**Autonomous stand-on tow tractor**

**Who needs it and why**
Integrators of factory logistics will sell it with their fleet software. Plants want one tractor that runs fixed routes alone and that a driver can step onto for odd jobs.

**Volume and cost**
- 200 a year
- Production cost up to €28,000; tooling up to €100,000 in all

**Work**
- 24 V, 4.1 kW traction rating
- Level towing: 4,000 kg at 8 km/h; rolling resistance is 2% of weight
- Starting pull at the hitch: 3,000 N
- Dock ramps of 3° with a 1,000 kg train
- Driven, without a train: 12 km/h; driverless: 5 km/h
- One charge lasts an 8-hour shift: 40% towing the full train, the rest standing

**Size and mass**
- Up to 1,150 mm wide and 1,800 mm long, hitch included
- Turns within a radius of 1,600 mm
- Up to 1,350 kg with battery

**Driver**
- Up to 120 kg
- Step no higher than 250 mm; standing area at least 350 mm deep at the feet

**Must fit**
- The plants' 24 V, 750 Ah lead-acid batteries: 762 x 322 x 676 mm, up to 600 kg, changed from the side on roller stands that adjust from 150 to 250 mm
- Trailer eyes at 200 to 400 mm height: 30 mm bore, 25 mm of metal round it, up to 50 mm thick; height reset with hand tools

**Safety and surroundings**
- ISO 3691-4 for driverless trucks
- Detects people ahead and along both flanks
- Emergency stops within reach of the driver and from either side
- Dry halls, smooth concrete, 5 to 40 °C

The designer's answer:

**What the train and the aisle demand**

1. **Pull.** I budget 1,141 kg for the tractor: 565 kg plus a 576 kg battery. With a 120 kg driver and the full train, rolling takes (4,000 + 1,261) x 9.81 x 0.02 = 1,032 N at the tyre. Starting takes 3,000 N plus the tractor's own 247 N. I size the drive for 170 N m steady and 510 N m peak on a 305 mm wheel: 1,115 N and 3,344 N. The hitch and frame must bear that peak.

2. **Battery across the tractor.** It stands between driver and power unit. Turned lengthwise it would add 762 - 322 = 440 mm, making about 2,036 mm against the 1,800 allowed. Across, the length is about 1,596 mm with the hitch.

3. **One steered drive wheel in front, a fixed axle behind.** Two driven rear wheels could also steer, but they need two motors, inverters and brakes, which the cost aim doesn't favour. The wheel turns 90° each way, so the tractor pivots about the middle of its rear axle and its front corner sweeps about 1,389 mm. At 60° the corner would sweep about 1,653 mm, which is too wide.

**A wheel that pulls while it turns**

4. **Upright motor on the steering axis.** A spur stage (19:65) and a bevel stage (9:45) give 17.1:1. At 14.2 km/h the motor turns at about 4,225 rpm; the peak asks 510 / 17.1 = 30 N m of it. The motor's lugs span 199 mm and the steering gear's bore is 202, so the motor lifts out with the drive unit in place.

5. **Gear case in sand-cast iron.** One core forms the oil space, and four machining directions reach every seat. Taper bearings carry the bevel pinion and the wheel shaft. Shims set their preload and the bevel mesh.

6. **Slewing ring under a loose deck.** The ring's seat is milled into the 19 mm drive deck while that is loose. The deck is then screwed to welded rails with eight M12 and chosen shims. Welded in, its ring seat would distort.

7. **Steering by motor.** Driverless running needs a steering motor anyway, so the handle only sends an angle. Turning on the spot takes roughly 0.7 x 6,100 N x 0.121 m / 4 = 129 N m, with an estimated 6.1 kN on the tyre. A 35:1 gearmotor and a 17:94 gear pair give 260 N m, 520 peak. A separate sensor reads the wheel angle from switch-on.

**Staying upright on three supports**

8. **Two sprung casters.** A single front wheel leaves the front corners unsupported. The casters, 288 mm off centre, just touch the floor. Their torsion blocks give 135 N m / 0.15 m = 0.9 kN at first movement and, with the wheel swung further out, 600 / 0.167 = 3.6 kN at 8°, where a steel stop takes over. Rigid casters would lift the drive wheel at a ramp's crest.

9. **Speed follows steering angle.** I estimate that a rear wheel lifts at 0.37 g sideways. The inverter holds cornering to 0.2 g, and the safety controller stops the tractor at 0.25 g.

**Taking the pull through the frame**

10. **Welded S235 plate.** Laser-cut sheet and plate of 2 to 19 mm need no form tools. Pressings would use the tooling budget at this volume. Two tail ribs carry the hitch's moment forward over the rear axle.

11. **Hitch in two slots.** Four M20 screws clamp it, with its centre anywhere from 194 to 416 mm high. The 25.4 mm pin spans a 71 mm gap: 3,344 x 71 / 4 = 59 N m, over 1,609 mm³, gives 37 MPa. The coupler and the slotted rear plate still have to be worked out for that pull.

12. **Battery on six rollers.** It rolls out sideways at 183 mm once a gate and a stop are unscrewed. Spacers and bay tubes leave it 8 mm fore and aft. Switches detect a missing stop. The low stops alone wouldn't hold the battery if the tractor tipped off a ramp's edge, so a steel gate on four M8 screws closes each side. It reaches from 410 to 610 mm, with the battery's centre of mass at about 510. With the tractor on its side, 600 kg at mid-span gives 5,886 x 361 / 4 = 531 N m; over 5,376 mm³ that is 99 MPa in the 12.7 mm plate. A 9.5 mm plate would see 175 of the 235 MPa at which it yields, which leaves too little for the jolt of the fall. I have yet to work out that jolt for the thicker plate and its screws.

**Seeing, stopping and being driven**

13. **A safety scanner in each front corner, turned 45° outward.** One in the middle of the nose would lose the flanks behind the bodywork. Smaller scanners look near the floor and for overhanging loads. Two emergency stops sit on the deck and two beside the backrest.

14. **Brake on the motor shaft.** Its 32 N m becomes 547 N m at the wheel. A brake on the wheel itself would have to be 17 times as strong.

15. **Leads over the steering axis.** The drive unit's six leads run in one sleeve, clipped on the axis and to a post on the deck. The loop between takes up the turning, so no terminal takes a pull. Pod leads run down the side tubes and under the platform, held in clips.

**How the pieces are made**

- Frame and wings: laser-cut plate, bent where needed, with sawn or bent tube and bar; welded and powder coated
- Gear case and wheel hub: sand-cast iron; coupler: cast steel; handle: cast A356
- Service cover: 4 mm ABS, vacuum-formed and routed. An injection mould this large would take much of the tooling budget.
- Console, control head, levers and cable hood: small two-plate moulds with walls drafted for release
- Shafts, hubs and cartridges: turned; gears: hobbed
- Bought: motors, brake, slewing ring, bevel set, bearings, tyres, torsion blocks, scanners, controllers, battery

**Assembly and service**

1. Weld and coat the frame; shim and screw down the drive deck.
2. Hang the rear axle on its rubber buffers; fit the casters and shim them to the floor.
3. Mount the inverters, contactors and vehicle board on the bulkhead.
4. Build the drive unit on the bench and raise it into the deck; add the controllers and the steering gearmotor.
5. Fit console, handle, pod fittings, pads and top deck.
6. Bolt on wings and nose; slide the cover on from the front. Four screws free it for service.
7. Clamp the hitch, roll in the battery, and screw on its stops and gates.

**Check against the brief**

- Volume, 200 a year: met by the choice of processes
- Cost and tooling: not costed. Plate welding, the formed cover and the single drive serve them. Both need pricing before release.
- 24 V, 4.1 kW: met
- Full train at 8 km/h: met by calculation, 1,115 N available (2.5 of the 4.1 kW at 8 km/h) against 1,032, or 1,049 at the mass summed below
- Starting pull: to be tested. The drive leaves 3,097 N. With the hitch at its highest, 3,000 x 416 / 949 = 1,315 N comes off the drive tyre, which then needs friction of 3,247 / 4,785 = 0.68. Polyurethane on smooth concrete can't be counted on for that, so a grippier tyre or ballast over it must be settled first.
- 3° ramp with 1,000 kg: to be tested. It takes 1,604 N, above the steady 1,115, so the motor's heating on the climb must be calculated; I estimate 4.3 kN on the tyre at the crest.
- Speeds: met, 14.2 km/h driven and 6.5 driverless
- Shift: to be tested. 165 A for 3.2 h plus 8 A for 4.8 h is 566 Ah, against 600 at the usual 80% discharge of 750.
- Width, length, turning radius: met, about 1,010, 1,596 and 1,389 mm
- Mass: to be weighed. My sum by pieces is about 1,225 kg, over my budget but under the limit.
- Driver: step met at 208 mm, depth at 404 mm; the platform is to be load-tested with 120 kg
- Battery and trailer eyes: met. 183 mm suits stands of 150 to 250; the jaw has 71 mm for 50 and, from the pin's centre to the throat, 44 for 42 with play.
- ISO 3691-4, detection of people and running at 5 to 40 °C: to be tested, once the safety functions' performance levels are worked out; emergency stops: met, four

**Trade-offs and open points**

- Only the drive wheel brakes. With the full unbraked train, 3,588 N / 5,261 kg = 0.68 m/s², so a stop from 6.5 km/h takes about 2.4 m plus reaction. The scanners' fields must cover that, and more if the tyre can't grip at 3,588 / 6,100 = 0.59, which has to be measured.
- The battery has stops and side gates but no hold-down; its weight keeps it down. If the tractor rolls over past its side, nothing does. The gates lengthen each battery change, and no switch notices one left off, so the manual has them checked after every change. Both points stay open: the tray needs a hold-down and each gate a switch.
- The steering has no brake, so it stays powered until the tractor stands. What holds the wheel if that supply fails on the move is still to be designed.

design.py (build123d, millimetres) builds the pieces and their assembly, and ends with product, the parts list, where each made piece names the folder of its shop programs. Its other words: bodies: what moves as one, the first standing still; joins: how the copies of a body hold; joints: a tree, each at 0 in the pose drawn; stops: copies that meet at the end of a range; couples: gears, screws, belts and cables; followers: pushed along until they touch; rolls: how it runs on the floor; springs: their two ends; cables: drawn only; order: each copy with the way it comes from, and how far; show: about six seconds of the product at work; along: threaded on before the wire is fixed; pushed: stays until it is moved on; slings: cloth or cord fast to two bodies; carries: the load of its use; yearly: how many are made in a year; spec: the ratings, loads, sizes and flows of such a product; drives: what moves each axis; tools: tool points with their payload. Part 1 of 6:

FILE: design.py
"""Automated stand-on tow tractor, 24 V. x points to its right, y forward from the rear face, z up from the floor."""

import functools
import math

from build123d import *


# Stock sheet and plate, named by their nearest millimetre
T1, T2, T3, T5, T6, T8, T10, T13, T19, T25 = 0.91, 1.9, 3.04, 4.76, 6.35, 7.94, 9.53, 12.7, 19.05, 25.4

SHELL, DRAFT = 3, math.tan(math.radians(1))  # mouldings

# Frame
HALF, SILL, PLATFORM, BAY_FLOOR = 413, 75, 208, 180
INNER = HALF - T10
REAR_Y, WHEELBASE = 151, 949
DRIVE_Y = REAR_Y + WHEELBASE
WALL_Y, WALL_FOOT, WALL_KNEE, WALL_LIP = 461, 100, 760, (473, 793)
BULKHEAD_Y, BULKHEAD_FOOT = 854, 124
NOSE_Y = BULKHEAD_Y + T10  # the power unit begins here
MAT, PRESENCE, PRESENCE_LEAD = 10, 4, (-307, 300)  # a switch mat lies under the rubber, and is part of that height
MAT_TAPE, POCKET_TAPE = 2, (140, 185, 1)  # foam tape, on which the plastics grow and shrink against the steel
TREAD = PLATFORM - MAT - T6  # underside of the platform plate
BOX_TOP, BOX_DEPTH = 533, 57.15
SIDE_TOP, SHOULDER, SHOULDER_X = 764, 785, 271
SHOULDER_Y, LEAD_SLOT_AT, LEAD_SLOT = 897, (345, -8), (70, 34, 8)
ARCH = [(REAR_Y - 93, SILL), (REAR_Y - 73, 168, 35), (REAR_Y + 73, 168, 35), (REAR_Y + 93, SILL)]
SIDE_HOLES = [(876, 176, 14), (888, 150, 10), (788, 155, 10), (65, 175, 10)]
HARNESS_X, HARNESS_Z, HARNESS_HOLE = 375, 150, 24
WIRE_PORT, DECK_PORT, SNOUT_PORT_Y, BUMPER_PORT_Z = 20, 28, 28, 225  # cable holes, which pass an M12 plug
HARNESS_CLIP, WING_CLIP, FLOOR_CLIP, CLIP_LINER, CLIP_EAR, CLIP_LEGS = 12, 10, 6, 2.3, 7.5, 1.8  # bundles, and how far the band and the screw lie outside them
FLOOR_CLIP_X, FLOOR_CLIP_YS, WING_CLIP_X, CLIP_Z = 307, (85, 217), 345, 355
FLOOR_RIB_X, TAIL_RIB_ZS = 150, (90, 118)  # the tail rib's lower edge at the rear plate, and over the axle
BAY_TUBE, BAY_TUBE_ZS = (31.75, 50.8, 3), (300, 664)  # they stop the battery below and above its centre of mass
STOP_X, STOP_YS, STOP_SIZE = 393, (590, 710), (19.05, 170)
GATE_Z, GATE_PITCH, GATE_LUG = (410, 610), 150, (22, 13)  # the gates reach past the battery's centre of mass; the lug: its width, and where its screws stand in it
BAY_SWITCH, BAY_SWITCH_AT, BAY_SWITCH_NOSE, BAY_SWITCH_PITCH = (14, 40, 12), (390, sum(STOP_YS) / 2), 12, 28
BAY_BAR, WALL_RIB, WALL_RIB_X, SPACER, SPACER_ZS = 75, (76.2, 750), 250, (780, 50, 12), (222, 720)  # the spacers leave the battery 8 of play
SPACER_SLEEVE, SPACER_SINK, SPACER_SLIDE = (8.4, 12, 5.2, 18, 1.5), (25, 7), 3  # the sleeve: bore, outside, length, and its flange; a spacer grows by 3 when hot
ROLLER, ROLLER_SPINDLE, ROLLER_PITCH, ROLLER_COUNT, ROLLER_RISE, RAIL = (50, 230), 15, 128, 6, 3, (700, 40)
FAN, FAN_PITCH, FAN_Z, VENT_WIDTH, VENTS = (120, 38), 105, 590, 10, [(9, 112), (27, 100), (45, 70)]
KNEE_PAD, KNEE_PAD_Z, FLOOR_MAT = (774, 265, 12), 500, (793, 390, 8)
POCKET, POCKET_AT = (150, 21, 195), (-297, 273)

# Backrest
BAR = 50.8
HOOP_X, HOOP_TOP, HOOP_FLAT, HOOP_SLOPE, HOOP_R = 269, 1372, 128, 16, 63
HOOP_Y = BOX_DEPTH - BAR
PANEL_Y, PANEL_TOP = BOX_DEPTH - T6, 1240
RIB_X, CROSS_RIB_Z = 96, 918
PAD_X, PAD_SLOT, PAD_HOLES, PAD_SCREWS = 165, (1058, 1164), (985, 1011, 1037), (1011, 1105)
SIGN_HOLES = [(x, z) for x in (-33, 33) for z in (577, 878)]
TUBE_D, TUBE_WALL, TUBE_X, TUBE_TOP, TUBE_R = 31.75, 3, 375, 1088, 101.6
TUBE_Y = HOOP_Y + BAR / 2
TUBE_BEND = (TUBE_X - TUBE_R, TUBE_TOP - TUBE_R)
TUBE_WIRE_ANGLE, TUBE_PORT, CAP_PORT_Y = 68, 18, TUBE_Y + 2
PAD_FOOT = 945
PAD_ROWS = [(0, 0, 1318), (13, 2, 1306), (35, 9, 1266), (53, 22, 1228), (61, 42, 1196)]  # depth, inset, peak of the top edge
PAD_HALF, PAD_HOLLOW = 240, (900, 39)

# Stop pods
POD_Y, POD_DEPTH, POD_X = 4, 68, 404
POD_SLOPE = 35
POD_PEAK = (HOOP_X, 1302)
POD_SHOULDER = (POD_X, POD_PEAK[1] - (POD_X - HOOP_X) * math.tan(math.radians(POD_SLOPE)))
POD_TIP, POD_WAIST, POD_HEEL = (POD_X, 1021), (322, 1097), (HOOP_X, 1100)
POD_RADII = (22, 35, 18)
POD_MID = POD_Y + POD_DEPTH / 2
POD_INSIDE = POD_DEPTH - 2 * T3
POD_STOP_X, POD_LAMP, JOG_Z, JOG_PITCH = 337, (348, 1201), 1130, 64
POD_POSTS, POD_POST_D = [(289, 1262), (386, 1066), (287, 1126)], 9.525
PANEL_HOLE = 22.3

# Hitch
HITCH_Z, HITCH_PLATE, HITCH_BOLTS = 264, (175, 165), (107, 68)
HITCH_SLOT, HITCH_SLOT_W = (150, 460), 22
JAW_REACH, JAW_WIDTH, JAW_THROAT = 112, 62, 28
JAW_TOP, JAW_GAP, JAW_BOTTOM = 120, (-33, 38), -79
STRAP = [(28, 25, 30), (84, 9, 7)]
PIN_Y, PIN_D, PIN_TIP, PIN_HEAD, PIN_HEAD_Z = -T13 - 72, 25.4, (20, 32), (45, 30), 422
PIN_HEAD_BORE = 20
KEEPER_PIN, KEEPER_HOLE, KEEPER_Z = (6, 72), 6.5, 80  # it goes across the upper jaw and the pin
KEEPER_SLACK = [(-28, -60, 414), (-72, -40, 414), (-66, -50, 476)]  # spare chain lets the keeper reach its hole with the hitch at its lowest; the gathered links are one loop behind it
LOOP_WIRE, LOOP_HALF, LOOP_R = 9.525, 25, 16
LOOP_Z = PIN_HEAD_Z + PIN_HEAD[1] + LOOP_WIRE / 2
HOOK_AT, HOOK_WIRE, HOOK_R, HOOK_EYE, HOOK_DROP = (12, -14, 1033), 4.8, 14, 10, 37
LUG_TOP = HOOK_AT[2] + 9.5
RING_X, RING_R, RING_WIRE = 25, 28, 4
CHAIN_WIRE, CHAIN_WIDTH, CHAIN_LINKS = 3, 13, 18

# Bumper, wings and nose: front at the centre, radius of the bow, its half angle, corner radius
BUMPER, BUMPER_TOP = (1347, 1330, 12.5, 115), 250
BAND, BAND_TOP, BAND_LAMP_ANGLE, BAND_LAMP_Z, BAND_PORT = (1320, 1450, 11.5, 115), 333, 8.5, 294, (1127, 292, 40)
LEDGE_Y, LEDGE_WIDTH = 930, 44
WING_Y, WING_CORNER, WING_INNER_R, WING_FRONT_SLOPE = 947, (532, 1496, 89), 80, 0.2
WING_TAB, WING_TAB_Z, WING_SCREW_ZS, WING_TAB_ANGLE = 53, (100, BUMPER_TOP - T13), (172, 208), 8.7
WING_HOLE, WING_SINK, WING_GAP = 14, (25, 7.5), 3  # the flush screws float 2 each way, and the top stands clear of the bumper
GUARD_Z, SKIRT_Z = (79, 153), (184, BUMPER_TOP - T13)
LIDAR_AT, LIDAR_PITCH, LIDAR_PORT_PITCH, WING_SLOT = (418, 1382), 104, 84, (1108, 168, 36, 16)
LIDAR_TURN, LIDAR_BODY, LIDAR_SPINE, LIDAR_BACK, LIDAR_BACK_R = 45, 100, (60, 36), (44, 11), 87  # turned outward, each sees the front and its own flank
LIDAR_PLUG, LIDAR_PLUG_DROP = 16, 28
WING_LAMP_ANGLE, WING_LAMP_R, GUARD_HOLE, GUARD_PLUG = 45, 62, (22, 13), (18, 4)
SNOUT_HALF, SNOUT_REACH, SNOUT_Z, SNOUT_SCREWS = 73, 108, (45, 145), [(-22, 112), (22, 112)]
GUSSET_REACH, GUSSET_WAIST, GUSSET_X = 52, (32, 78), 66
SCANNER_Y, SCANNER_PITCH = 1411, 30
HOOD, HOOD_Z, HOOD_SCREWS = (35, 42), (196, 281), [(-21, 215), (21, 215)]
BRUSH_Z, BRUSH_SCREW_Z, BRUSH_ANGLE, BRUSH_SIDE_Y, BRUSH_BACK = 22, 88, 4.5, 905, 6

# Service cover
COVER_WALL, COVER_REAR, COVER_HEM, COVER_FOOT, COVER_TOP = 4, 942, 335, 253, 812
COVER_ROWS = [(190, 1353, 60), (COVER_HEM, 1337, 62), (560, 1310, 72), (830, 1276, 90)]  # height, front, bow of the front
COVER_TAPER, COVER_CORNER, COVER_EDGE, COVER_CROWN = 0.03, 115, 24, (840, 802, 2300)  # the crown: its summit and radius
COVER_NOSE, COVER_NOSE_TOP, NOSE_FLARE, COVER_BLEND = [(470, 1300, 225), (825, 1302, 200)], 822, 8, 25  # height, front, radius
COVER_SEAM = [(COVER_REAR, 303), (992, 416, 12), (990, 590, 1100), (COVER_REAR, 760)]
COVER_EAR = [(1100, COVER_HEM, 70), (1025, COVER_FOOT)]
COVER_SCREW_Y, COVER_SCREW_ZS, COVER_SEAT = 990, (290, 715), 411.5  # flush, and painted like the cover

# Deck and sensor bracket
DECK, DECK_FRONT, DECK_R = 821, 1287, 190
DECK_SCREWS = [(204, 924), (151, 905)]
DISPLAY_Y, DISPLAY, DISPLAY_PITCH = 1177, (124, 93), (104, 72)
DECK_BUTTON, DECK_STOP, DECK_LAMP, KEY_Y = (95, 1141), (144, 1013), (150, 1098), 945
MAST_HALF, MAST_Y, MAST_TOP, MAST_TOE, MAST_HOOD_Y = 92, (985, 1060), 1075, (1088, 910), 1127
MAST_FOOT_Y, MAST_SCREWS, MAST_FACE_Z = 966, [(80, 975), (70, 1075)], 978
MAST_SCANNER, MAST_WIRE_Y = (1030, 1026), 1005
SPOT_PIVOT, SPOT_RISE, SPOT_BACK, SPOT_DEPTH, STIRRUP = (1038, 872), 52, 52, 100, (50, 24, 3, 6)  # the stirrup: width, depth, cheek, base
SPOT_TILT, SPOT_PITCH = 12, 24  # the spot falls 3.9 m ahead of the wings
MAST_PORT = (MAST_SCANNER[0], MAST_SCANNER[1] - 18)

# Column, console and handle
COLUMN, COLUMN_FOOT, CONSOLE_Z = (152.4, 50.8, T6), 690, 1065
COLUMN_Y = BULKHEAD_Y - T13
DUCT_HALF, DUCT_DEPTH, DUCT_TOP, COLLAR_Z = 62, 16, 1003, 1045
CONSOLE_HALF, CONSOLE_REAR, CONSOLE_TOP = 88, 610, 1122
CONSOLE_PROFILE = [(CONSOLE_REAR - 5, CONSOLE_TOP), (768, CONSOLE_TOP, 6), (806, 1180, 14), (917, 1131, 34), (917, 1083, 20), (899, CONSOLE_Z)]
CONSOLE_SCREWS, NOSE_SCREW_Y, NOSE_SCREW_RISE = [(-52, 752), (52, 752)], 868, 4.8
CONSOLE_TAIL, POWER_KEY_AT, POWER_KEY_HOLE = 56.5, (805, 1115), 22.5
TILLER_Y, TILT_Y, TILT_Z, TILT = 681, 706, 1174, 69
PIVOT_BEARING, PIVOT_CIRCLES, PEDESTAL = (35, 95, 15), (45, 83), (56, 25)  # RU66
TILLER_SWING, STOP_RING_R, STOP_BLOCK_Y, TILLER_BORE, WIRE_ANGLE, READER_ANGLE = 60, 56, 49, 22, 45, 202.5
CONSOLE_FLOOR = CONSOLE_Z + T13  # the top of the console plate
PIVOT_Z = CONSOLE_FLOOR + PEDESTAL[1]
DRAG_PCD, DRAG_PLUG, DRAG_BORE, DRAG_SPRING = 57, (6.35, 6), 6.5, (1, 6.2, 11, 15)  # wire, outside, fitted, free: four press with 48 N each, for a drag of 1.2 N m
TURNTABLE_TOP = 1138
KNUCKLE, KNUCKLE_SCREW_X, TILT_PIN_D = (78, 88), 28, 16
LOCK_R, LOCK_ANGLE, LOCK_THREAD, LOCK_PIN, LOCK_TRAVEL, TILT_STOP_D = 23, 155, (16, 1.5, 26), 10, 8, 8
HANDLE_ROWS = [(0, 8, 136, 42), (50, 2, 134, 42), (95, 32, 131, 38), (135, 80, 129, 33), (178, 106, 125, 21)]  # x, low, high, thick
GRIP_D, GRIP_PATH = 28, [(140, 114), (223, 116, 22), (223, 157, 21), (86, 187)]
GRIP_L, GRIP_SPINDLE, GRIP_SPINDLE_Z, GRIP_GROOVE = 106, (12.5, 120), 25, (6.2, 9)
GRIP_PEG, GRIP_BALL, GRIP_PEG_Z, GRIP_PEG_OUT, GLUE_GAP = (4, 16), 6, -17, 8, 0.1  # the peg's shank and how deep it sits
GRIP_TWIST, GRIP_LUG, GRIP_LUG_HALF = 55, (7, 13.5, 8), 25  # the stop lug: inner and outer radius, length, and half its angle
GRIP_PIN, GRIP_PIN_Z, SPINDLE_NECK, SPINDLE_PLAY = (3, 10), 33, (7.6, 3.15), 0.04
CHEEK_X, NOTCH_TOP = KNUCKLE[1] / 2 + 1.1, 50
HEAD_HALF, HEAD_Z, HEAD_Y = 46, (52, 232), (-45, 64)
CLAMP_SCREWS, HEAD_SCREWS = ([(x, z) for x in (-29, 29)] for z in (74, 216))
THROTTLE_AT, BRAKE_AT, HEAD_BUTTONS = (0, 195), (38, 112), [(-18, 158), (18, 158)]
HALL_SHAFT, HALL_FLAT, HALL_PITCH, HALL_EAR, HALL_PIN, HALL_PIN_X = (10, 62), 3.5, (52, 20), (62, 27), (3, 14), 55
HEAD_SEAM_Z = 207
HEAD_BOSS_Y, CLAMP_Y, CLAMP_SEATS, CLAMP_HOLE = -23, 8, (12.7, 9.1), 5
SADDLE_X, SADDLE, SADDLE_SLOT = 37, (8, 24, 43), 10.4
LEVER_PULL, LEVER_BLADE, LEVER_PAD, LEVER_PAD_XS, LEVER_PAD_Z = 12, 4.2, (16, 14), (92, 152), 126
LEVER_RIB, LEVER_RIBS = (3, 12), [[(60, -1), (162, 14)], [(60, 3), (82, 32), (162, 23)]]

# Battery
BATTERY, BATTERY_Y, BATTERY_Z, BATTERY_LID = (762, 322, 648), 657, BAY_FLOOR + ROLLER_RISE, 856
CELL, LID_PEG = (124, 154), (4, 12)
PLUG, PLUG_AT, POST_X, POST_Z = (72, 25.4, 58), (260, 1040), (188, 262), (700, 1072)
PLUG_SCREW_X, PLUG_PITCH = 215, 28

# Drive unit, about the steering axis
TYRE, TYRE_BORE = (305, 121), 203.2
AXLE_Z = TYRE[0] / 2
SPUR_M, SPUR_TEETH = 2.5, (19, 65)
BEVEL_M, BEVEL_TEETH, BEVEL_SHIFT, BEVEL_FACE = 3.5, (9, 45), 0.45, 22
STEER_M, STEER_TEETH = 3, (17, 94)
OFFSET = SPUR_M * sum(SPUR_TEETH) / 2  # from the motor to the bevel pinion
STEER_X = -STEER_M * sum(STEER_TEETH) / 2
BACKLASH, PRESS, LIGHT_PRESS, TYRE_PRESS, END_THREAD, SHIM = 0.15, 0.03, 0.015, 0.36, 20, (12, 18, 1)
SMALL_TAPER, LARGE_TAPER = (25, 47, 15, 11.5), (40, 68, 19, 14.5)  # 32005 and 32008: bore, outside, width, cup
CARTRIDGE_D, CARTRIDGE_L, CARTRIDGE_FLANGE, CARTRIDGE_PCD = 60, 90, (96, 9), 76
CARTRIDGE_Z = 238
CARTRIDGE_SEAT = CARTRIDGE_Z + CARTRIDGE_L - CARTRIDGE_FLANGE[1] - T1  # the shim on it sets the bevel pinion's mounting distance
CROWN_SHIM, CROWN_PILOT, SPLINE_NECK = (40.1, 50, 1), 5, (30, 15)  # the shim sets the bevel set's backlash
CROWN_SPLINE, SPUR_SPLINE, SPLINE_PLAY = (1.25, 27), (1, 22), 0.04  # involute splines: module, teeth
SPUR_Z, SPUR_TOP = 339, 364
PAN_Z, PAN_FLOOR, LID_Z, PAN_R, PAN_RIM = 310, 321, 380, (88, 97), 106
SEAL, SNOUT_X, SNOUT_R, CUP_XS = (50, 72, 8), (16, 90), 46, (45, 74)
CASE_FACE, CASE_BORE, CASE_LEAD_IN, CASE_PCD, CROWN_X = 146, 170, (2.2, 30), 192, (93, 134)
HUB_PCD, HUB_WEB, HUB_PILOT, HUB_HALF = 96, 14, 60, 55
PORT, DRAIN_R, LEVEL_PLUG, BREATHER = (10, 1), 65, (26, 96, 347.5), (96.5, 22)  # the gear oil stands at the level plug, so that the spur wheels dip
LID_T = 19  # faced on both sides
LID_TOP = LID_Z + LID_T
MOTOR_D, MOTOR_L, MOTOR_SPIGOT, MOTOR_PCD, MOTOR_LUG, MOTOR_SHAFT = 176, 225, 110, 184, (15, 12), 22  # screwed down from above, it lifts out through the steering gear
BRAKE, BRAKE_PCD, ENCODER, ENCODER_PCD = (148, 64), 132, (58, 30), 72
SLEW, SLEW_STEP, SLEW_PCDS = (210, 380, 37), 3, (240, 350)
STEER_Z, STEER_FACE = LID_TOP + SLEW[2], 25
REGISTER, REGISTER_PLAY, GEAR_BORE, GEAR_SPIGOT, PILOT_PLAY = 2, 0.2, 202, 5, 0.04  # the ring sits in the deck, and the gear in the ring
DRIVE_DECK = STEER_Z + SLEW_STEP - REGISTER
DRIVE_DECK_TOP = DRIVE_DECK + T19
DECK_HOLE, WEB_X, DECK_GAP = 296, 220, 8
DECK_RAIL_X, DECK_RAIL_END, DECK_BOLT_X, DECK_BOLT_Y, DECK_BOLT_PITCH, DECK_SHIM = (214, 270), 1262, 254, 896, 114, (32, 40)
DECK_RAIL_Z = DRIVE_DECK - T1 - T19
LOOP_BUNDLE, PHASE_LEAD, LOOP_BEND = 24, 11, 80  # the motor's six leads, sleeved together
BRIDGE, BRIDGE_FOOT, BRIDGE_SCREW_Y = (24, 94, 37), 69, 61
LEAD_POST_CLIP, LEAD_POST_Y, LEAD_POST_TOP, LEAD_POST_TOE, LEAD_POST_SCREWS = (278, 1050, 540), (1028, 1072), 552, 205, [(225, 1038), (225, 1062)]
STEER_PINION_Z, STEER_PCD, STEER_SPIGOT = STEER_Z + SLEW_STEP + 1.5, 76, 60
STEER_MOUNT = [(x, side * y) for x, y in ((-212, 52), (-160, 72)) for side in (1, -1)]
DOWEL_PLAY, DOWEL_SLIDE = 0.02, 1  # the gearbox lid takes each pair of dowels in a hole, and in a slot that points at the hole
STEER_DOWELS, STEER_DOWEL = [(-192, side * 74) for side in (1, -1)], (10, 45)
STEER_FLANGE_Z = DRIVE_DECK_TOP + T19 + T13
HARD_STOP_ANGLE = 105
SENSOR_ANGLE, SENSOR, SENSOR_PINION, SENSOR_HOLES = 33.5 * 360 / STEER_TEETH[1], (40, 12, 42), (0.7, 6), [(47, -12), (47, 12)]  # it stands at a gap of the gear's teeth

# Casters and rear axle
CASTER_X, CASTER_Y, TRAIL, CASTER_WHEEL, CASTER_HUB = 288, 1058, 35, (102, 64), 72
SWIVEL_Y = CASTER_Y + TRAIL
FORK_GAP, FORK_Z, SWIVEL_Z = 68, 108, 128
TORSION_L, TORSION_AT, TORSION_BOLTS, TORSION_PITCH, CASTER_BUMP = 116, (908, 185), (70, 80), 20, 8  # 8 degrees are 21 at the wheel
ARM_GAP, ARM_ROOF = TORSION_L + 2 * T1, SWIVEL_Z + CARTRIDGE_L + T1  # both with their shims
ARM_TOP, ARM_HOLE, KINGPIN_COLLAR = ARM_ROOF + T8, 48, 45
REAR_WHEEL, REAR_HUB, TRACK = (152, 82), 112, 722
REAR_Z = REAR_WHEEL[0] / 2
B6204, B6205 = (20, 47, 14), (25, 52, 15)
REAR_SEATS = (4, 46)  # where the bearings begin, from the hub's inner face
BEAM, BEAM_HALF, BUFFER, BUFFER_XS = (BAR, BAR, T6), 305, (50, 45), (-250, -190, -110, 110, 190, 250)  # the buffers are 50 high, less 5 under the weight
HANGER_Z, HANGER_HALF, HANGER_R = REAR_Z + BAR / 2 + BUFFER[1], 52, 15 + T10
TRAIL_X, TRAIL_PIVOT, TRAIL_EYE, BUSH, PIVOT_SHIM = 215, (355, 86), 50, (12, 32, 32), (12, 18, 1)

# Electrics on the bulkhead: width, height, depth, x, z
PANEL, PANEL_AT, PANEL_SCREWS = (310, 265), (240, 612), [(x, z) for x in (-145, 145) for z in (-124, 124)]
PANEL_FACE = NOSE_Y + T10
POWER_UNITS = {"Traction inverter": (176, 136, 70, 296, 568), "Steering inverter": (108, 136, 55, 148, 568), "Main contactor": (84, 70, 80, 326, 690), "Main fuse": (110, 36, 34, 205, 700),
               "Steering contactor": (76, 34, 45, 142, 659)}
CONTROL_UNITS = {"Navigation computer": (186, 130, 60, -290, 566), "Safety controller": (100, 130, 100, -142, 566), "DC converter": (120, 44, 45, -318, 662), "Wireless client": (110, 38, 28, -313, 707)}
BOARD, BOARD_AT, BOARD_PITCH, BOARD_POST = (140, 92, 1.6), (-180, 686), (130, 82), 10
BOARD_PLUGS = {"supply": (-48, 36), "enable A": (-30, 36), "enable B": (-12, 36), "coils": (8, 36), "signals": (42, 36), "bus": (-46, -36), "handle": (-16, -36), "angle": (14, -36), "switches": (42, -36)}
HORN_AT = (1120, 345)

RIGHT, LEFT, FRONT, REAR, UP, DOWN = (1, 0, 0), (-1, 0, 0), (0, 1, 0), (0, -1, 0), (0, 0, 1), (0, 0, -1)
SIDES = (1, -1)
ON_BASE = (Align.CENTER, Align.CENTER, Align.MIN)
PITCH = {3: 0.5, 4: 0.7, 5: 0.8, 6: 1, 8: 1.25, 10: 1.5, 12: 1.75, 20: 2.5}
CORE = {3: 2.5, 4: 3.3, 5: 4.2, 6: 5, 8: 6.8, 10: 8.5, 12: 10.2, 20: 17.5}


# ---- Modelling aids

def polar(r, angle, x=0, y=0):
    return x + r * math.cos(math.radians(angle)), y + r * math.sin(math.radians(angle))


def circle_of(pcd, count, first=0, x=0):
    return [polar(pcd / 2, first + 360 * k / count, x) for k in range(count)]


def corners_of(width, height):
    return [(x * width / 2, y * height / 2) for x in SIDES for y in SIDES]


def both(points):
    """The right half of an outline, and back along the left half."""
    return [*points, *[(-p[0], *p[1:]) for p in reversed(points) if p[0]]]


def run_through(*corners, closed=False):
    """The edges through (u, v), in order; a third number rounds that corner, or chamfers it if negative."""
    at, ends, edges = [Vector(c[0], c[1]) for c in corners], [], []
    for k, (corner, p) in enumerate(zip(corners, at)):
        size = corner[2] if len(corner) > 2 else 0
        back, ahead = (at[k - 1] - p).normalized(), (at[(k + 1) % len(at)] - p).normalized()
        half = math.radians(back.get_angle(ahead)) / 2
        leg = size / math.tan(half) if size > 0 else -size
        crest = p + (back + ahead).normalized() * (size / math.sin(half) - size) if size > 0 else None
        ends.append((p + back * leg, crest, p + ahead * leg))
    for k, (start, crest, end) in enumerate(ends):
        if (end - start).length > 1e-6:
            edges.append(Edge.make_line(start, end) if crest is None else Edge.make_three_point_arc(start, crest, end))
        following = ends[(k + 1) % len(ends)][0]
        if (closed or k + 1 < len(ends)) and (following - end).length > 1e-6:
            edges.append(Edge.make_line(end, following))
    return edges


def path(*corners, closed=False):
    return Wire(run_through(*corners, closed=closed))


def outline(*corners):
    """A face inside such corners."""
    area = sum(a[0] * b[1] - a[1] * b[0] for a, b in zip(corners, corners[1:] + corners[:1]))
    return Face(path(*(corners if area > 0 else corners[::-1]), closed=True))


def beside(corners, gap):
    """The same run of corners, gap further to its left."""
    at, moved = [Vector(c[0], c[1]) for c in corners], []
    ways = [(b - a).normalized() for a, b in zip(at, at[1:])]
    for corner, p, a, b in zip(corners, at, [ways[0], *ways], [*ways, ways[-1]]):
        p += Vector(-a.Y - b.Y, a.X + b.X) * (gap / (1 + a.dot(b)))
        moved.append((p.X, p.Y, corner[2] - math.copysign(1, a.cross(b).Z) * gap) if len(corner) > 2 else (p.X, p.Y))
    return moved


def strip(thickness, *corners):
    """The section of a folded strip: the corners and radii are those of its right-hand face."""
    return outline(*corners, *beside(corners, thickness)[::-1])


def toward(a, b, distance):
    p = Vector(*a[:2]) + (Vector(*b[:2]) - Vector(*a[:2])).normalized() * distance
    return p.X, p.Y


def on(point, way):
    """A place at a point, with its z along a way."""
    return Location(Plane(point, z_dir=way))


def block(x0, x1, y0, y1, z0, z1, mode=Mode.ADD):
    with Locations((min(x0, x1), min(y0, y1), min(z0, z1))):
        Box(abs(x1 - x0), abs(y1 - y0), abs(z1 - z0), align=Align.MIN, mode=mode)


def rods(d, points, way, length, mode=Mode.ADD):
    with Locations(*[on(p, way) for p in points]):
        Cylinder(d / 2, length, align=ON_BASE, mode=mode)


def holes(d, points, way, depth):
    rods(d, points, way, depth, Mode.SUBTRACT)


def tapped(d, points, way, depth):
    """Blind threads, drilled three pitches deeper."""
    holes(CORE[d], points, way, depth + 3 * PITCH[d])
    holes(d, points, way, depth)


def tapers(d, points, way, length, growth, mode=Mode.ADD):
    """Drafted bosses or wells, d across at their points; each side grows by so many degrees."""
    with Locations(*[on(p, way) for p in points]):
        Cone(d / 2, d / 2 + length * growth * DRAFT, length, align=ON_BASE, mode=mode)


def countersunk(d, points, way, depth):
    """Holes for ISO 10642 screws."""
    holes(round(1.1 * d * 2) / 2, points, way, depth)
    with Locations(*[on(p, way) for p in points]):
        Cone(1.12 * d, 0.42 * d, 0.7 * d, align=ON_BASE, mode=Mode.SUBTRACT)


def turned(*corners, mode=Mode.ADD):
    """Revolves (radius, z) about z."""
    revolve(Plane.XZ * outline(*corners), Axis.Z, mode=mode)


def level(points, z):
    return [(x, y, z) for x, y in points]


def upright(points, y):
    return [(x, y, z) for x, z in points]


def bow(front, radius, angle, corner, rear, half=INNER):
    """The plan of a bowed front, from the right rear end round to the left."""
    apex = front + radius * (1 / math.cos(math.radians(angle)) - 1)
    return both([(half, rear), (half, apex - half * math.tan(math.radians(angle)), corner), (0, apex, radius)])


def on_bow(shape, angle, z, out=0):
    """A point on such a front, and the way that it faces."""
    return (*polar(shape[1] + out, 90 - angle, 0, shape[0] - shape[1]), z), (*polar(1, 90 - angle), 0)


# ---- Frame

def make_side_plate():
    seam = [(y - 2, *rest) for y, *rest in COVER_SEAM]
    bay = [(BULKHEAD_Y, COVER_FOOT), (828, COVER_FOOT, 3), (828, BAY_FLOOR, 5), (479, BAY_FLOOR, 5), (479, 255, 3), (WALL_Y, 255, 3), (WALL_Y, PLATFORM, 5)]
    with BuildPart() as plate:
        with BuildSketch(Plane.YZ):
            add(outline((0, SILL), *ARCH, (861, SILL, 20), (910, BULKHEAD_FOOT, 20), (seam[0][0], BULKHEAD_FOOT), *seam, (seam[0][0], SIDE_TOP), (BULKHEAD_Y, SIDE_TOP), *bay, (0, PLATFORM)))
            for y, z, d in SIDE_HOLES:
                with Locations((y, z)):
                    Circle(d / 2, mode=Mode.SUBTRACT)
        extrude(amount=T10 / 2, both=True)
    return plate.part


def make_rear_plate():
    with BuildPart() as plate:
        with BuildSketch(Plane.XZ):
            add(outline(*both([(INNER, SILL), (INNER, BOX_TOP, 3)])))
            with Locations(*[(side * HITCH_BOLTS[0] / 2, sum(HITCH_SLOT) / 2) for side in SIDES]):
                SlotOverall(HITCH_SLOT[1] - HITCH_SLOT[0], HITCH_SLOT_W, rotation=90, mode=Mode.SUBTRACT)
        extrude(amount=-T13)
    return plate.part


def make_kick_panel():
    """With the rear plate and the cap it makes a box, open below, in which the hitch's nut plate slides."""
    with BuildPart() as panel:
        with BuildSketch():
            add(strip(T3, *both([(INNER, T13), (INNER, BOX_DEPTH, 2 * T3 + 1)])))
        extrude(amount=BOX_TOP - T13 - TREAD)
        block(-100, 100, BOX_DEPTH - T3, BOX_DEPTH, SILL + 40 - TREAD, 0)  # a tongue behind the slots
    return panel.part


def make_box_cap():
    with BuildPart() as cap:
        with BuildSketch():
            add(outline(*both([(INNER, T13), (INNER, BOX_DEPTH, 2 * T3 + 1)])))
            with Locations(*[(side * TUBE_X, CAP_PORT_Y) for side in SIDES]):
                Circle(TUBE_PORT / 2, mode=Mode.SUBTRACT)  # pod wires
        extrude(amount=T13)
    return cap.part


def make_platform():
    with BuildPart() as plate:
        block(-INNER, INNER, 0, WALL_Y - BOX_DEPTH, 0, T6)
        holes(5, [(side * (FLOOR_CLIP_X - FLOOR_CLIP / 2 - CLIP_EAR), y - BOX_DEPTH, 0) for side in SIDES for y in FLOOR_CLIP_YS], UP, T6)
        holes(WIRE_PORT, [(PRESENCE_LEAD[0], PRESENCE_LEAD[1] - BOX_DEPTH, 0)], UP, T6)
    return plate.part


def make_tail_rib():
    """In line with a floor rib, it carries the hitch's moment over the axle; the hanger is welded into its notch."""
    (low, high), half = TAIL_RIB_ZS, HANGER_HALF + 0.5
    with BuildPart() as rib:
        with BuildSketch(Plane.YZ):
            add(outline((T13, low), (REAR_Y - 100, low, 20), (REAR_Y - 45, high, 40), (WALL_Y - 70, high, 40), (WALL_Y, WALL_FOOT), (WALL_Y, TREAD), (T13, TREAD)))
            add(outline((REAR_Y - half, TREAD), (REAR_Y - half, HANGER_Z, HANGER_R), (REAR_Y + half, HANGER_Z, HANGER_R), (REAR_Y + half, TREAD)), mode=Mode.SUBTRACT)
        extrude(amount=T10 / 2, both=True)
    return rib.part


def make_floor_mat():
    with BuildPart() as mat:
        with BuildSketch():
            RectangleRounded(*FLOOR_MAT)
        extrude(amount=MAT - PRESENCE - MAT_TAPE)
    return mat.part


MAT_Y = (BOX_DEPTH + WALL_Y) / 2
MAT_GLAND = (PRESENCE_LEAD[0], PRESENCE_LEAD[1] - MAT_Y, 0)


def make_presence_mat():
    """It senses the rider; the gland of its lead goes down through the platform."""
    with BuildPart() as mat:
        with BuildSketch():
            RectangleRounded(*FLOOR_MAT)
        extrude(amount=PRESENCE)
        rods(WIRE_PORT - 4, [MAT_GLAND], DOWN, MAT_TAPE + 2 * T6)
    return mat.part


def make_mat_tape():
    with BuildPart() as tape:
        with BuildSketch():
            RectangleRounded(*FLOOR_MAT)
        extrude(amount=MAT_TAPE)
        holes(WIRE_PORT, [MAT_GLAND], UP, MAT_TAPE)
    return tape.part


def make_battery_wall():
    with BuildPart() as wall:
        with BuildSketch(Plane.YZ):
            add(strip(T6, (WALL_LIP[0] - WALL_Y, WALL_LIP[1]), (0, WALL_KNEE, 8 + T6), (0, WALL_FOOT)))
        extrude(amount=INNER, both=True)
        holes(HARNESS_HOLE, [(side * HARNESS_X, 0, HARNESS_Z) for side in SIDES], FRONT, T6)
    return wall.part


def make_knee_pad():
    with BuildPart() as pad:
        with BuildSketch(Plane.XZ):
            RectangleRounded(*KNEE_PAD)
        extrude(amount=MAT)
    return pad.part


def make_manual_pocket():
    with BuildPart() as pocket:
        Box(*POCKET, align=(Align.CENTER, Align.MAX, Align.MIN))
        fillet(pocket.faces().sort_by(Axis.Y)[0].edges().sort_by(Axis.Z)[:3], 7)
        block(6 - POCKET[0] / 2, POCKET[0] / 2 - 6, 3 - POCKET[1], -2, 6, POCKET[2], Mode.SUBTRACT)
    return pocket.part


def make_pocket_tape():
    width, height, thick = POCKET_TAPE
    with BuildPart() as tape:
        Box(width, thick, height, align=(Align.CENTER, Align.MAX, Align.CENTER))
    return tape.part


ROLLER_XS, ROLLER_Z = [(k - (ROLLER_COUNT - 1) / 2) * ROLLER_PITCH for k in range(ROLLER_COUNT)], BATTERY_Z - ROLLER[0] / 2
RAIL_GAP, RAIL_TOP = ROLLER[1] + 4, BAY_FLOOR - T10
RAIL_YS = [BATTERY_Y + side * (RAIL_GAP + T10) / 2 for side in SIDES]
BAY_SWITCH_SCREWS = [(side * BAY_SWITCH_AT[0], BAY_SWITCH_AT[1] + end * BAY_SWITCH_PITCH / 2) for side in SIDES for end in SIDES]


def make_battery_floor():
    with BuildPart() as plate:
        block(-INNER, INNER, WALL_Y + T6, BULKHEAD_Y, -T10, 0)
        with BuildSketch():  # the rollers drop in here
            with Locations(*[(x, BATTERY_Y) for x in ROLLER_XS]):
                RectangleRounded(ROLLER[0] + 4, RAIL_GAP, 3)
                RectangleRounded(ROLLER_SPINDLE + 3, RAIL_GAP + 2 * T10 + 4, 2)
        extrude(amount=-T10, mode=Mode.SUBTRACT)
        holes(8, [(side * STOP_X, y, 0) for side in SIDES for y in STOP_YS], DOWN, T10)
        holes(BAY_SWITCH_NOSE + 1, level(mirrored(BAY_SWITCH_AT), 0), DOWN, T10)
        holes(4, level(BAY_SWITCH_SCREWS, 0), DOWN, T10)
    return plate.part


def make_floor_rib():
    with BuildPart() as rib:
        with BuildSketch(Plane.YZ):
            add(outline((WALL_Y + T6, WALL_FOOT), (BULKHEAD_Y - 80, WALL_FOOT, 40), (BULKHEAD_Y, BULKHEAD_FOOT + 8), (BULKHEAD_Y, RAIL_TOP), (WALL_Y + T6, RAIL_TOP)))
            with Locations(*[(y, RAIL_TOP) for y in RAIL_YS]):
                Rectangle(T10 + 0.6, 2 * RAIL[1], mode=Mode.SUBTRACT)
        extrude(amount=T10 / 2, both=True)
    return rib.part


def make_roller_rail():
    """The rollers' spindles lie in its notches."""
    wide, floor = ROLLER_SPINDLE + 0.5, ROLLER_Z - ROLLER_SPINDLE / 2
    with BuildPart() as rail:
        with BuildSketch(Plane.XZ):
            with Locations((0, RAIL_TOP - RAIL[1] / 2)):
                Rectangle(*RAIL)
            with Locations(*[(x, RAIL_TOP) for x in ROLLER_XS]):
                SlotOverall(2 * (RAIL_TOP - floor), wide, rotation=90, mode=Mode.SUBTRACT)
        extrude(amount=T10 / 2, both=True)
    return rail.part


def make_battery_roller():
    (d, length), r, end = ROLLER, ROLLER_SPINDLE / 2, RAIL_GAP / 2 + T10
    with BuildPart() as roller:
        turned((0, -end), (r, -end, -0.5), (r, -length / 2), (d / 2, -length / 2, -1), (d / 2, length / 2, -1), (r, length / 2), (r, end, -0.5), (0, end))
    return roller.part


def make_bay_bar():
    with BuildPart() as bar:
        block(-INNER, INNER, 0, T13, 0, BAY_BAR)
        holes(8, [(side * WALL_RIB_X, 0, SPACER_ZS[0] - BAY_FLOOR) for side in SIDES], FRONT, T13)
    return bar.part


def make_wall_rib():
    """It stands on the bay bar, and stiffens the wall between battery and rider."""
    with BuildPart() as rib:
        block(-WALL_RIB[0] / 2, WALL_RIB[0] / 2, 0, T13, BAY_FLOOR + BAY_BAR, WALL_RIB[1])
        holes(8, [(0, 0, SPACER_ZS[1])], FRONT, T13)
    return rib.part


def spacer_blank():
    length, height, thick = SPACER
    wide = SPACER_SLEEVE[1] + 0.5
    with BuildPart() as blank:
        with BuildSketch(Plane.XZ):
            RectangleRounded(length, height, 6)
            with Locations((WALL_RIB_X, 0)):
                Circle(wide / 2, mode=Mode.SUBTRACT)
            with Locations((-WALL_RIB_X, 0)):
                SlotCenterToCenter(2 * SPACER_SLIDE, wide, mode=Mode.SUBTRACT)
        extrude(amount=-thick)
    return blank.part


SPACER_SINKS = [(side * WALL_RIB_X, SPACER[2], 0) for side in SIDES]


def make_battery_spacer():
    """Its thickness is chosen for the battery that is supplied. One sleeve places it, and its slot slides on the other."""
    blank = spacer_blank()
    with BuildPart() as spacer:
        add(blank)
        holes(SPACER_SINK[0], SPACER_SINKS, REAR, SPACER_SINK[1])
    return spacer.part


def make_spacer_sleeve():
    """It takes the screw's force, and leaves the spacer 0.2 under its flange."""
    bore, outside, length, flange, thick = SPACER_SLEEVE
    with BuildPart() as bush:
        turned((bore / 2, 0), (outside / 2, 0, -0.3), (outside / 2, length), (flange / 2, length), (flange / 2, length + thick), (bore / 2, length + thick))
    return bush.part


def box_tube(width, depth, wall, length):
    """Rectangular tube along z."""
    with BuildPart() as tube:
        with BuildSketch():
            RectangleRounded(width, depth, 1.5 * wall)
            RectangleRounded(width - 2 * wall, depth - 2 * wall, 0.5 * wall, mode=Mode.SUBTRACT)
        extrude(amount=length)
    return tube.part


def make_bay_tube():
    return box_tube(BAY_TUBE[1], BAY_TUBE[0], BAY_TUBE[2], 2 * INNER - 40)


def make_battery_stop():
    with BuildPart() as stop:
        Box(*STOP_SIZE, T19, align=ON_BASE)
        holes(9, [(0, side * (STOP_YS[1] - STOP_YS[0]) / 2, 0) for side in SIDES], UP, T19)
    return stop.part


GATE_SCREWS = [(y, sum(GATE_Z) / 2 + side * GATE_PITCH / 2) for y in (WALL_Y + T6 + GATE_LUG[1], BULKHEAD_Y - GATE_LUG[1]) for side in SIDES]


def make_gate_lug():
    """It is welded to the battery wall or the bulkhead with y = 0, clear of the battery's way out."""
    half = (GATE_Z[1] - GATE_Z[0]) / 2
    with BuildPart() as lug:
        block(-T13 / 2, T13 / 2, 0, GATE_LUG[0], -half, half)
        holes(8, [(-T13 / 2, GATE_LUG[1], side * GATE_PITCH / 2) for side in SIDES], RIGHT, T13)
    return lug.part


def make_battery_gate():
    """It holds the battery in if the tractor falls on its side."""
    (low, high), front = GATE_Z, BULKHEAD_Y - 2
    with BuildPart() as gate:
        with BuildSketch(Plane.YZ):
            add(outline((WALL_Y, low, 8), (front, low, 8), (front, high, 8), (WALL_Y, high, 8)))
        extrude(amount=T13 / 2, both=True)
        holes(9, [(-T13 / 2, *p) for p in GATE_SCREWS], RIGHT, T13)
    return gate.part


def make_battery_switch():
    """Under the floor, which lies on z = 0. Its nose ends 1 below the battery stop, which it senses only when that is screwed down."""
    with BuildPart() as switch:
        with BuildSketch():
            RectangleRounded(*BAY_SWITCH[:2], 2)
        extrude(amount=-BAY_SWITCH[2])
        Cylinder(BAY_SWITCH_NOSE / 2, T10 - 1, align=ON_BASE)
        holes(4.5, [(0, end * BAY_SWITCH_PITCH / 2, 0) for end in SIDES], DOWN, BAY_SWITCH[2])
    return switch.part


def panel_screws(side):
    return [(side * PANEL_AT[0] + x, PANEL_AT[1] + z) for x, z in PANEL_SCREWS]


def torsion_bolts(side):
    return [(side * CASTER_X + x, TORSION_AT[1] + z) for x, z in corners_of(*TORSION_BOLTS)]


WALL_CLIPS = [(HARNESS_X, HARNESS_CLIP, 1), (-HARNESS_X, HARNESS_CLIP, -1), (WING_CLIP_X, WING_CLIP, -1), (-WING_CLIP_X, WING_CLIP, 1)]  # x, bundle, and the side of the screw
FAN_SCREWS = [(x, FAN_Z + z) for x, z in corners_of(FAN_PITCH, FAN_PITCH)]


def make_bulkhead():
    top, step = DECK - T6, SHOULDER - T3
    with BuildPart() as plate:
        with BuildSketch(Plane.XZ):
            add(outline(*both([(INNER, BULKHEAD_FOOT), (INNER, step, 4), (SHOULDER_X, step), (SHOULDER_X, top), (COLUMN[0] / 2 + 0.2, top), (COLUMN[0] / 2 + 0.2, COLUMN_FOOT)])))
            with Locations(*mirrored((HARNESS_X, HARNESS_Z))):
                Circle(HARNESS_HOLE / 2, mode=Mode.SUBTRACT)
            with Locations(*torsion_bolts(1), *torsion_bolts(-1)):
                Circle(5.5, mode=Mode.SUBTRACT)
            for z, length in VENTS:  # the fan blows out here
                with Locations(*[(0, FAN_Z + side * z) for side in SIDES]):
                    SlotOverall(length, VENT_WIDTH, mode=Mode.SUBTRACT)
        extrude(amount=-T10)
        holes(5, [(x + side * (d / 2 + CLIP_EAR), 0, CLIP_Z) for x, d, side in WALL_CLIPS], FRONT, T10)
        holes(6, upright(panel_screws(1) + panel_screws(-1), 0), FRONT, T10)
        holes(4, upright(FAN_SCREWS, 0), FRONT, T10)
    return plate.part


def shoulder_cap():
    with BuildPart() as cap:
        with BuildSketch(Plane.XZ):
            add(strip(T3, (HALF, SIDE_TOP), (HALF, SHOULDER, 2 * T3 + 1), (SHOULDER_X + T3, SHOULDER, T3 + 1), (SHOULDER_X + T3, DECK - T6)))
        extrude(amount=SHOULDER_Y - BULKHEAD_Y, both=True)
    return cap.part


def make_left_shoulder():
    return shoulder_cap()


def make_right_shoulder():
    with BuildPart() as cap:
        add(shoulder_cap())
        with BuildSketch(Plane.XY.offset(SHOULDER)):
            with Locations(LEAD_SLOT_AT):
                RectangleRounded(*LEAD_SLOT)  # the battery leads go down here
        extrude(amount=-T3, mode=Mode.SUBTRACT)
    return cap.part


def make_tray_mat():
    with BuildPart() as mat:
        with BuildSketch():
            RectangleRounded(106, 74, 5)
        extrude(amount=3)
    return mat.part

def make_deck_shelf():
    """It carries the deck, and braces the column and the bulkhead's upper edge against the shoulder."""
    with BuildPart() as shelf:
        block(COLUMN[0] / 2, SHOULDER_X, NOSE_Y, COVER_REAR - 4, -T13 / 2, T13 / 2)
        holes(8, level(DECK_SCREWS, -T13 / 2), UP, T13)
    return shelf.part


def make_cover_tab():
    with BuildPart() as tab:
        with BuildSketch(Plane.YZ):
            add(outline((-80, -16), (16, -16, 8), (16, 16, 8), (-80, 16)))
        extrude(amount=T6 / 2, both=True)
        holes(5, [(-T6 / 2, 0, 0)], RIGHT, T6)
    return tab.part


def make_connector_post():
    with BuildPart() as post:
        with BuildSketch(Plane.XZ):
            add(outline((POST_X[0], POST_Z[0]), (POST_X[1], POST_Z[0]), (POST_X[1], POST_Z[1], 8), (POST_X[0], POST_Z[1], 8)))
        extrude(amount=T10)
        holes(6, [(PLUG_SCREW_X, 0, PLUG_AT[1] + side * PLUG_PITCH / 2) for side in SIDES], REAR, T10)
    return post.part


def make_deck_web():
    arch = [(1040, BUMPER_TOP), (1140, BUMPER_TOP + 16, 10), (1165, BUMPER_TOP + 16, 10), (1175, BUMPER_TOP)]  # the caster arm rises into it
    with BuildPart() as web:
        with BuildSketch(Plane.YZ):
            add(outline((NOSE_Y, BUMPER_TOP), *arch, (1293, BUMPER_TOP), (1293, BUMPER_TOP + 10), (DECK_RAIL_END, BUMPER_TOP + 24, 10), (DECK_RAIL_END, DECK_RAIL_Z), (NOSE_Y, DECK_RAIL_Z)))
            with Locations((990, 345)):
                SlotOverall(130, 80, mode=Mode.SUBTRACT)
        extrude(amount=T13 / 2, both=True)
        holes(8, [(-T13 / 2, *HORN_AT)], RIGHT, T13)
    return web.part


DECK_BOLTS = [(DECK_BOLT_X, DECK_BOLT_Y + k * DECK_BOLT_PITCH) for k in range(4)]


def make_deck_rail():
    """It lies on a deck web. Its threads are made after welding, through a template of the drive deck."""
    with BuildPart() as rail:
        block(*DECK_RAIL_X, NOSE_Y, DECK_RAIL_END, -T19 / 2, T19 / 2)
        holes(12, level(DECK_BOLTS, -T19 / 2), UP, T19)
    return rail.part


def make_deck_shim():
    """Chosen from 0.3 to 3 at each screw, so that the welded rails don't pull the deck out of flat."""
    with BuildPart() as shim:
        with BuildSketch():
            RectangleRounded(*DECK_SHIM, 3)
            Circle(7, mode=Mode.SUBTRACT)
        extrude(amount=T1)
    return shim.part


BUMP_Z = BUMPER_TOP - T6
BUMP_Y = TORSION_AT[0] + (BUMP_Z - TORSION_AT[1] - (ARM_TOP - TORSION_AT[1]) / math.cos(math.radians(CASTER_BUMP))) / math.tan(math.radians(CASTER_BUMP))


def make_caster_stop():
    """It spans from deck web to bumper ledge; the caster arm's whole width meets its lower front edge."""
    web, ledge = WEB_X + T13, INNER - LEDGE_WIDTH
    with BuildPart() as stop:
        with BuildSketch(Plane.XZ):
            add(outline((web, BUMP_Z), (ledge - 0.5, BUMP_Z), (ledge - 0.5, BUMPER_TOP), (ledge + 28, BUMPER_TOP), (ledge + 28, BUMPER_TOP + 18, 6), (web, BUMPER_TOP + 42)))
        extrude(amount=T13 / 2, both=True)
    return stop.part


SENSOR_PLACE = Rot(0, 0, SENSOR_ANGLE) * Pos(-STEER_X, 0)
SENSOR_SCREWS = [tuple((SENSOR_PLACE * Pos(*p)).position)[:2] for p in SENSOR_HOLES]
SLEW_ANGLES = [15 + 30 * k for k in range(12)]
STOP_BOLTS = [polar(SLEW_PCDS[1] / 2, side * HARD_STOP_ANGLE) for side in SIDES]
SLEW_BOLTS = [polar(SLEW_PCDS[1] / 2, a) for a in SLEW_ANGLES if a not in (HARD_STOP_ANGLE, 360 - HARD_STOP_ANGLE)]


def drive_deck_plate():
    with BuildPart() as deck:
        with BuildSketch():
            add(outline(*both([(DECK_RAIL_X[1], NOSE_Y + DECK_GAP - DRIVE_Y, 5), (DECK_RAIL_X[1], DECK_RAIL_END - DRIVE_Y, 10), (140, 197, 20)])))
            Circle(DECK_HOLE / 2, mode=Mode.SUBTRACT)
            with Locations((STEER_X + 15, 0)):
                SlotCenterToCenter(30, 64, mode=Mode.SUBTRACT)  # room for the steering pinion
        extrude(amount=T19)
        countersunk(12, level(SLEW_BOLTS, T19), DOWN, T19)
        holes(13, level(STOP_BOLTS, 0), UP, T19)
        holes(10, level(STEER_MOUNT, 0), UP, T19)
        holes(6, level(SENSOR_SCREWS, 0), UP, T19)
        holes(14, [(x, y - DRIVE_Y, 0) for x, y in mirrored(*DECK_BOLTS)], UP, T19)
        holes(8, [(x, y - DRIVE_Y, 0) for x, y in LEAD_POST_SCREWS], UP, T19)
    return deck.part


def make_drive_deck():
    """It is machined loose and screwed onto the rails, so that no weld draws the slewing ring's seat."""
    plate = drive_deck_plate()
    with BuildPart() as deck:
        add(plate)
        holes(SLEW[1] + REGISTER_PLAY, [(0, 0, 0)], UP, REGISTER)
        holes(STEER_DOWEL[0] - LIGHT_PRESS, level(STEER_DOWELS, 0), UP, T19)
    return deck.part


def wing_screws(side):
    """Places on the bumper, with the way that it faces there."""
    return [((side * INNER, WING_Y + WING_TAB / 2, z), (side, 0, 0)) for z in WING_SCREW_ZS] + [on_bow(BUMPER, side * WING_TAB_ANGLE, z) for z in WING_SCREW_ZS]


BRUSH_SCREWS = [on_bow(BUMPER, side * BRUSH_ANGLE, BRUSH_SCREW_Z) for side in SIDES] + [((side * INNER, BRUSH_SIDE_Y, BRUSH_SCREW_Z), (side, 0, 0)) for side in SIDES]


def through(d, places, depth):
    for point, way in places:
        holes(d, [Vector(point) + Vector(way)], -Vector(way), depth + 2)


def make_bumper():
    with BuildPart() as bumper:
        with BuildSketch(Plane.XY.offset(SILL)):
            add(strip(T13, *bow(*BUMPER, NOSE_Y)))
        extrude(amount=BUMPER_TOP - T6 - SILL)
        with BuildSketch(Plane.YZ):
            with Locations(WING_SLOT[:2]):
                SlotOverall(*WING_SLOT[2:])
        extrude(amount=HALF, both=True, mode=Mode.SUBTRACT)
        through(10, wing_screws(1) + wing_screws(-1), T13)
        through(6.6, BRUSH_SCREWS, T13)
        through(8, [((x, BUMPER[0], z), FRONT) for x, z in SNOUT_SCREWS], T13)
        through(5, [((x, BUMPER[0], z), FRONT) for x, z in HOOD_SCREWS], T13)
        through(WIRE_PORT, [((0, BUMPER[0], BUMPER_PORT_Z), FRONT)], T13)  # the floor scanner's cable
    return bumper.part


def make_bumper_ledge():
    with BuildPart() as ledge:
        with BuildSketch():
            add(strip(LEDGE_WIDTH, *bow(*BUMPER, LEDGE_Y)))
        extrude(amount=T6)
    return ledge.part


def make_lamp_band():
    with BuildPart() as band:
        with BuildSketch(Plane.XY.offset(BUMPER_TOP)):
            add(strip(T5, *bow(*BAND, LEDGE_Y)))
        extrude(amount=BAND_TOP - BUMPER_TOP)
        through(22.5, [on_bow(BAND, side * BAND_LAMP_ANGLE, BAND_LAMP_Z) for side in SIDES], T5)
        through(BAND_PORT[2], [((side * INNER, *BAND_PORT[:2]), (side, 0, 0)) for side in SIDES], T5)
        through(5, [((side * INNER, COVER_SCREW_Y, COVER_SCREW_ZS[0]), (side, 0, 0)) for side in SIDES], T5)
    return band.part


def make_floor_brush():
    plan = bow(*BUMPER, NOSE_Y + 4)
    with BuildPart() as brush:
        with BuildSketch(Plane.XY.offset(BRUSH_Z)):
            add(strip(T13 + BRUSH_BACK - 1, *beside(plan, 1)))
        extrude(amount=SILL - 1 - BRUSH_Z)
        with BuildSketch(Plane.XY.offset(SILL - 1)):
            add(strip(BRUSH_BACK, *beside(plan, T13)))  # its steel back stands inside the bumper
        extrude(amount=24)
        through(6, BRUSH_SCREWS, T13 + BRUSH_BACK)
    return brush.part


# ---- Backrest

HOOP_SHOULDER = HOOP_TOP - (HOOP_X - HOOP_FLAT) * math.tan(math.radians(HOOP_SLOPE))
HOOP_PATH = both([(HOOP_X, BOX_TOP), (HOOP_X, HOOP_SHOULDER, HOOP_R), (HOOP_FLAT, HOOP_TOP, HOOP_R)])
TUBE_PATH = [(TUBE_X, BOX_TOP), (TUBE_X, TUBE_TOP, TUBE_R), (HOOP_X, TUBE_TOP)]


def make_hoop():
    with BuildPart() as hoop:
        with BuildSketch(Plane.XZ):
            add(strip(T13, *HOOP_PATH))
        extrude(amount=BAR / 2, both=True)
    return hoop.part


def make_backrest_panel():
    with BuildPart() as panel:
        with BuildSketch(Plane.XZ):
            add(outline(*both([(HOOP_X - T13, BOX_TOP), (HOOP_X - T13, PANEL_TOP)])))
            with Locations(*[(side * PAD_X, sum(PAD_SLOT) / 2) for side in SIDES]):
                SlotOverall(PAD_SLOT[1] - PAD_SLOT[0], 10, rotation=90, mode=Mode.SUBTRACT)
            with Locations(*[(side * PAD_X, z) for side in SIDES for z in PAD_HOLES]):
                Circle(4.75, mode=Mode.SUBTRACT)
            with Locations(*SIGN_HOLES):
                Circle(2.5, mode=Mode.SUBTRACT)
        extrude(amount=-T6)
    return panel.part


def make_upright_rib():
    with BuildPart() as rib:
        block(-T13 / 2, T13 / 2, HOOP_Y, PANEL_Y, 0, CROSS_RIB_Z - BOX_TOP)
    return rib.part


def make_cross_rib():
    with BuildPart() as rib:
        block(T13 - HOOP_X, HOOP_X - T13, HOOP_Y, PANEL_Y, 0, T13)
    return rib.part


def make_chain_lug():
    x, y, _ = HOOK_AT
    with BuildPart() as lug:
        with BuildSketch():
            add(outline((-36, PANEL_Y), (-18, y - 20, 8), (x + 6.5, y - 20, 8), (x + 6.5, PANEL_Y)))
        extrude(amount=-T13)
        holes(16, [(x - 14.5, y, 0)], DOWN, T13)
    return lug.part


def make_side_tube():
    with BuildPart() as tube:
        with BuildSketch(Plane.XY.offset(BOX_TOP)):
            with Locations((TUBE_X, 0)):
                Circle(TUBE_D / 2)
                Circle(TUBE_D / 2 - TUBE_WALL, mode=Mode.SUBTRACT)
        sweep(path=Plane.XZ * path(*TUBE_PATH))
        out = polar(1, TUBE_WIRE_ANGLE)
        holes(TUBE_PORT, upright([polar(TUBE_R, TUBE_WIRE_ANGLE, *TUBE_BEND)], 0), (out[0], 0, out[1]), TUBE_D)
    return tube.part


def pad_outline(inset, peak):
    half = PAD_HALF - inset
    return outline(*both([(half, PAD_FOOT + 0.7 * inset, 30), (half, peak - 0.4 * half, 40), (0, peak, 330)]))
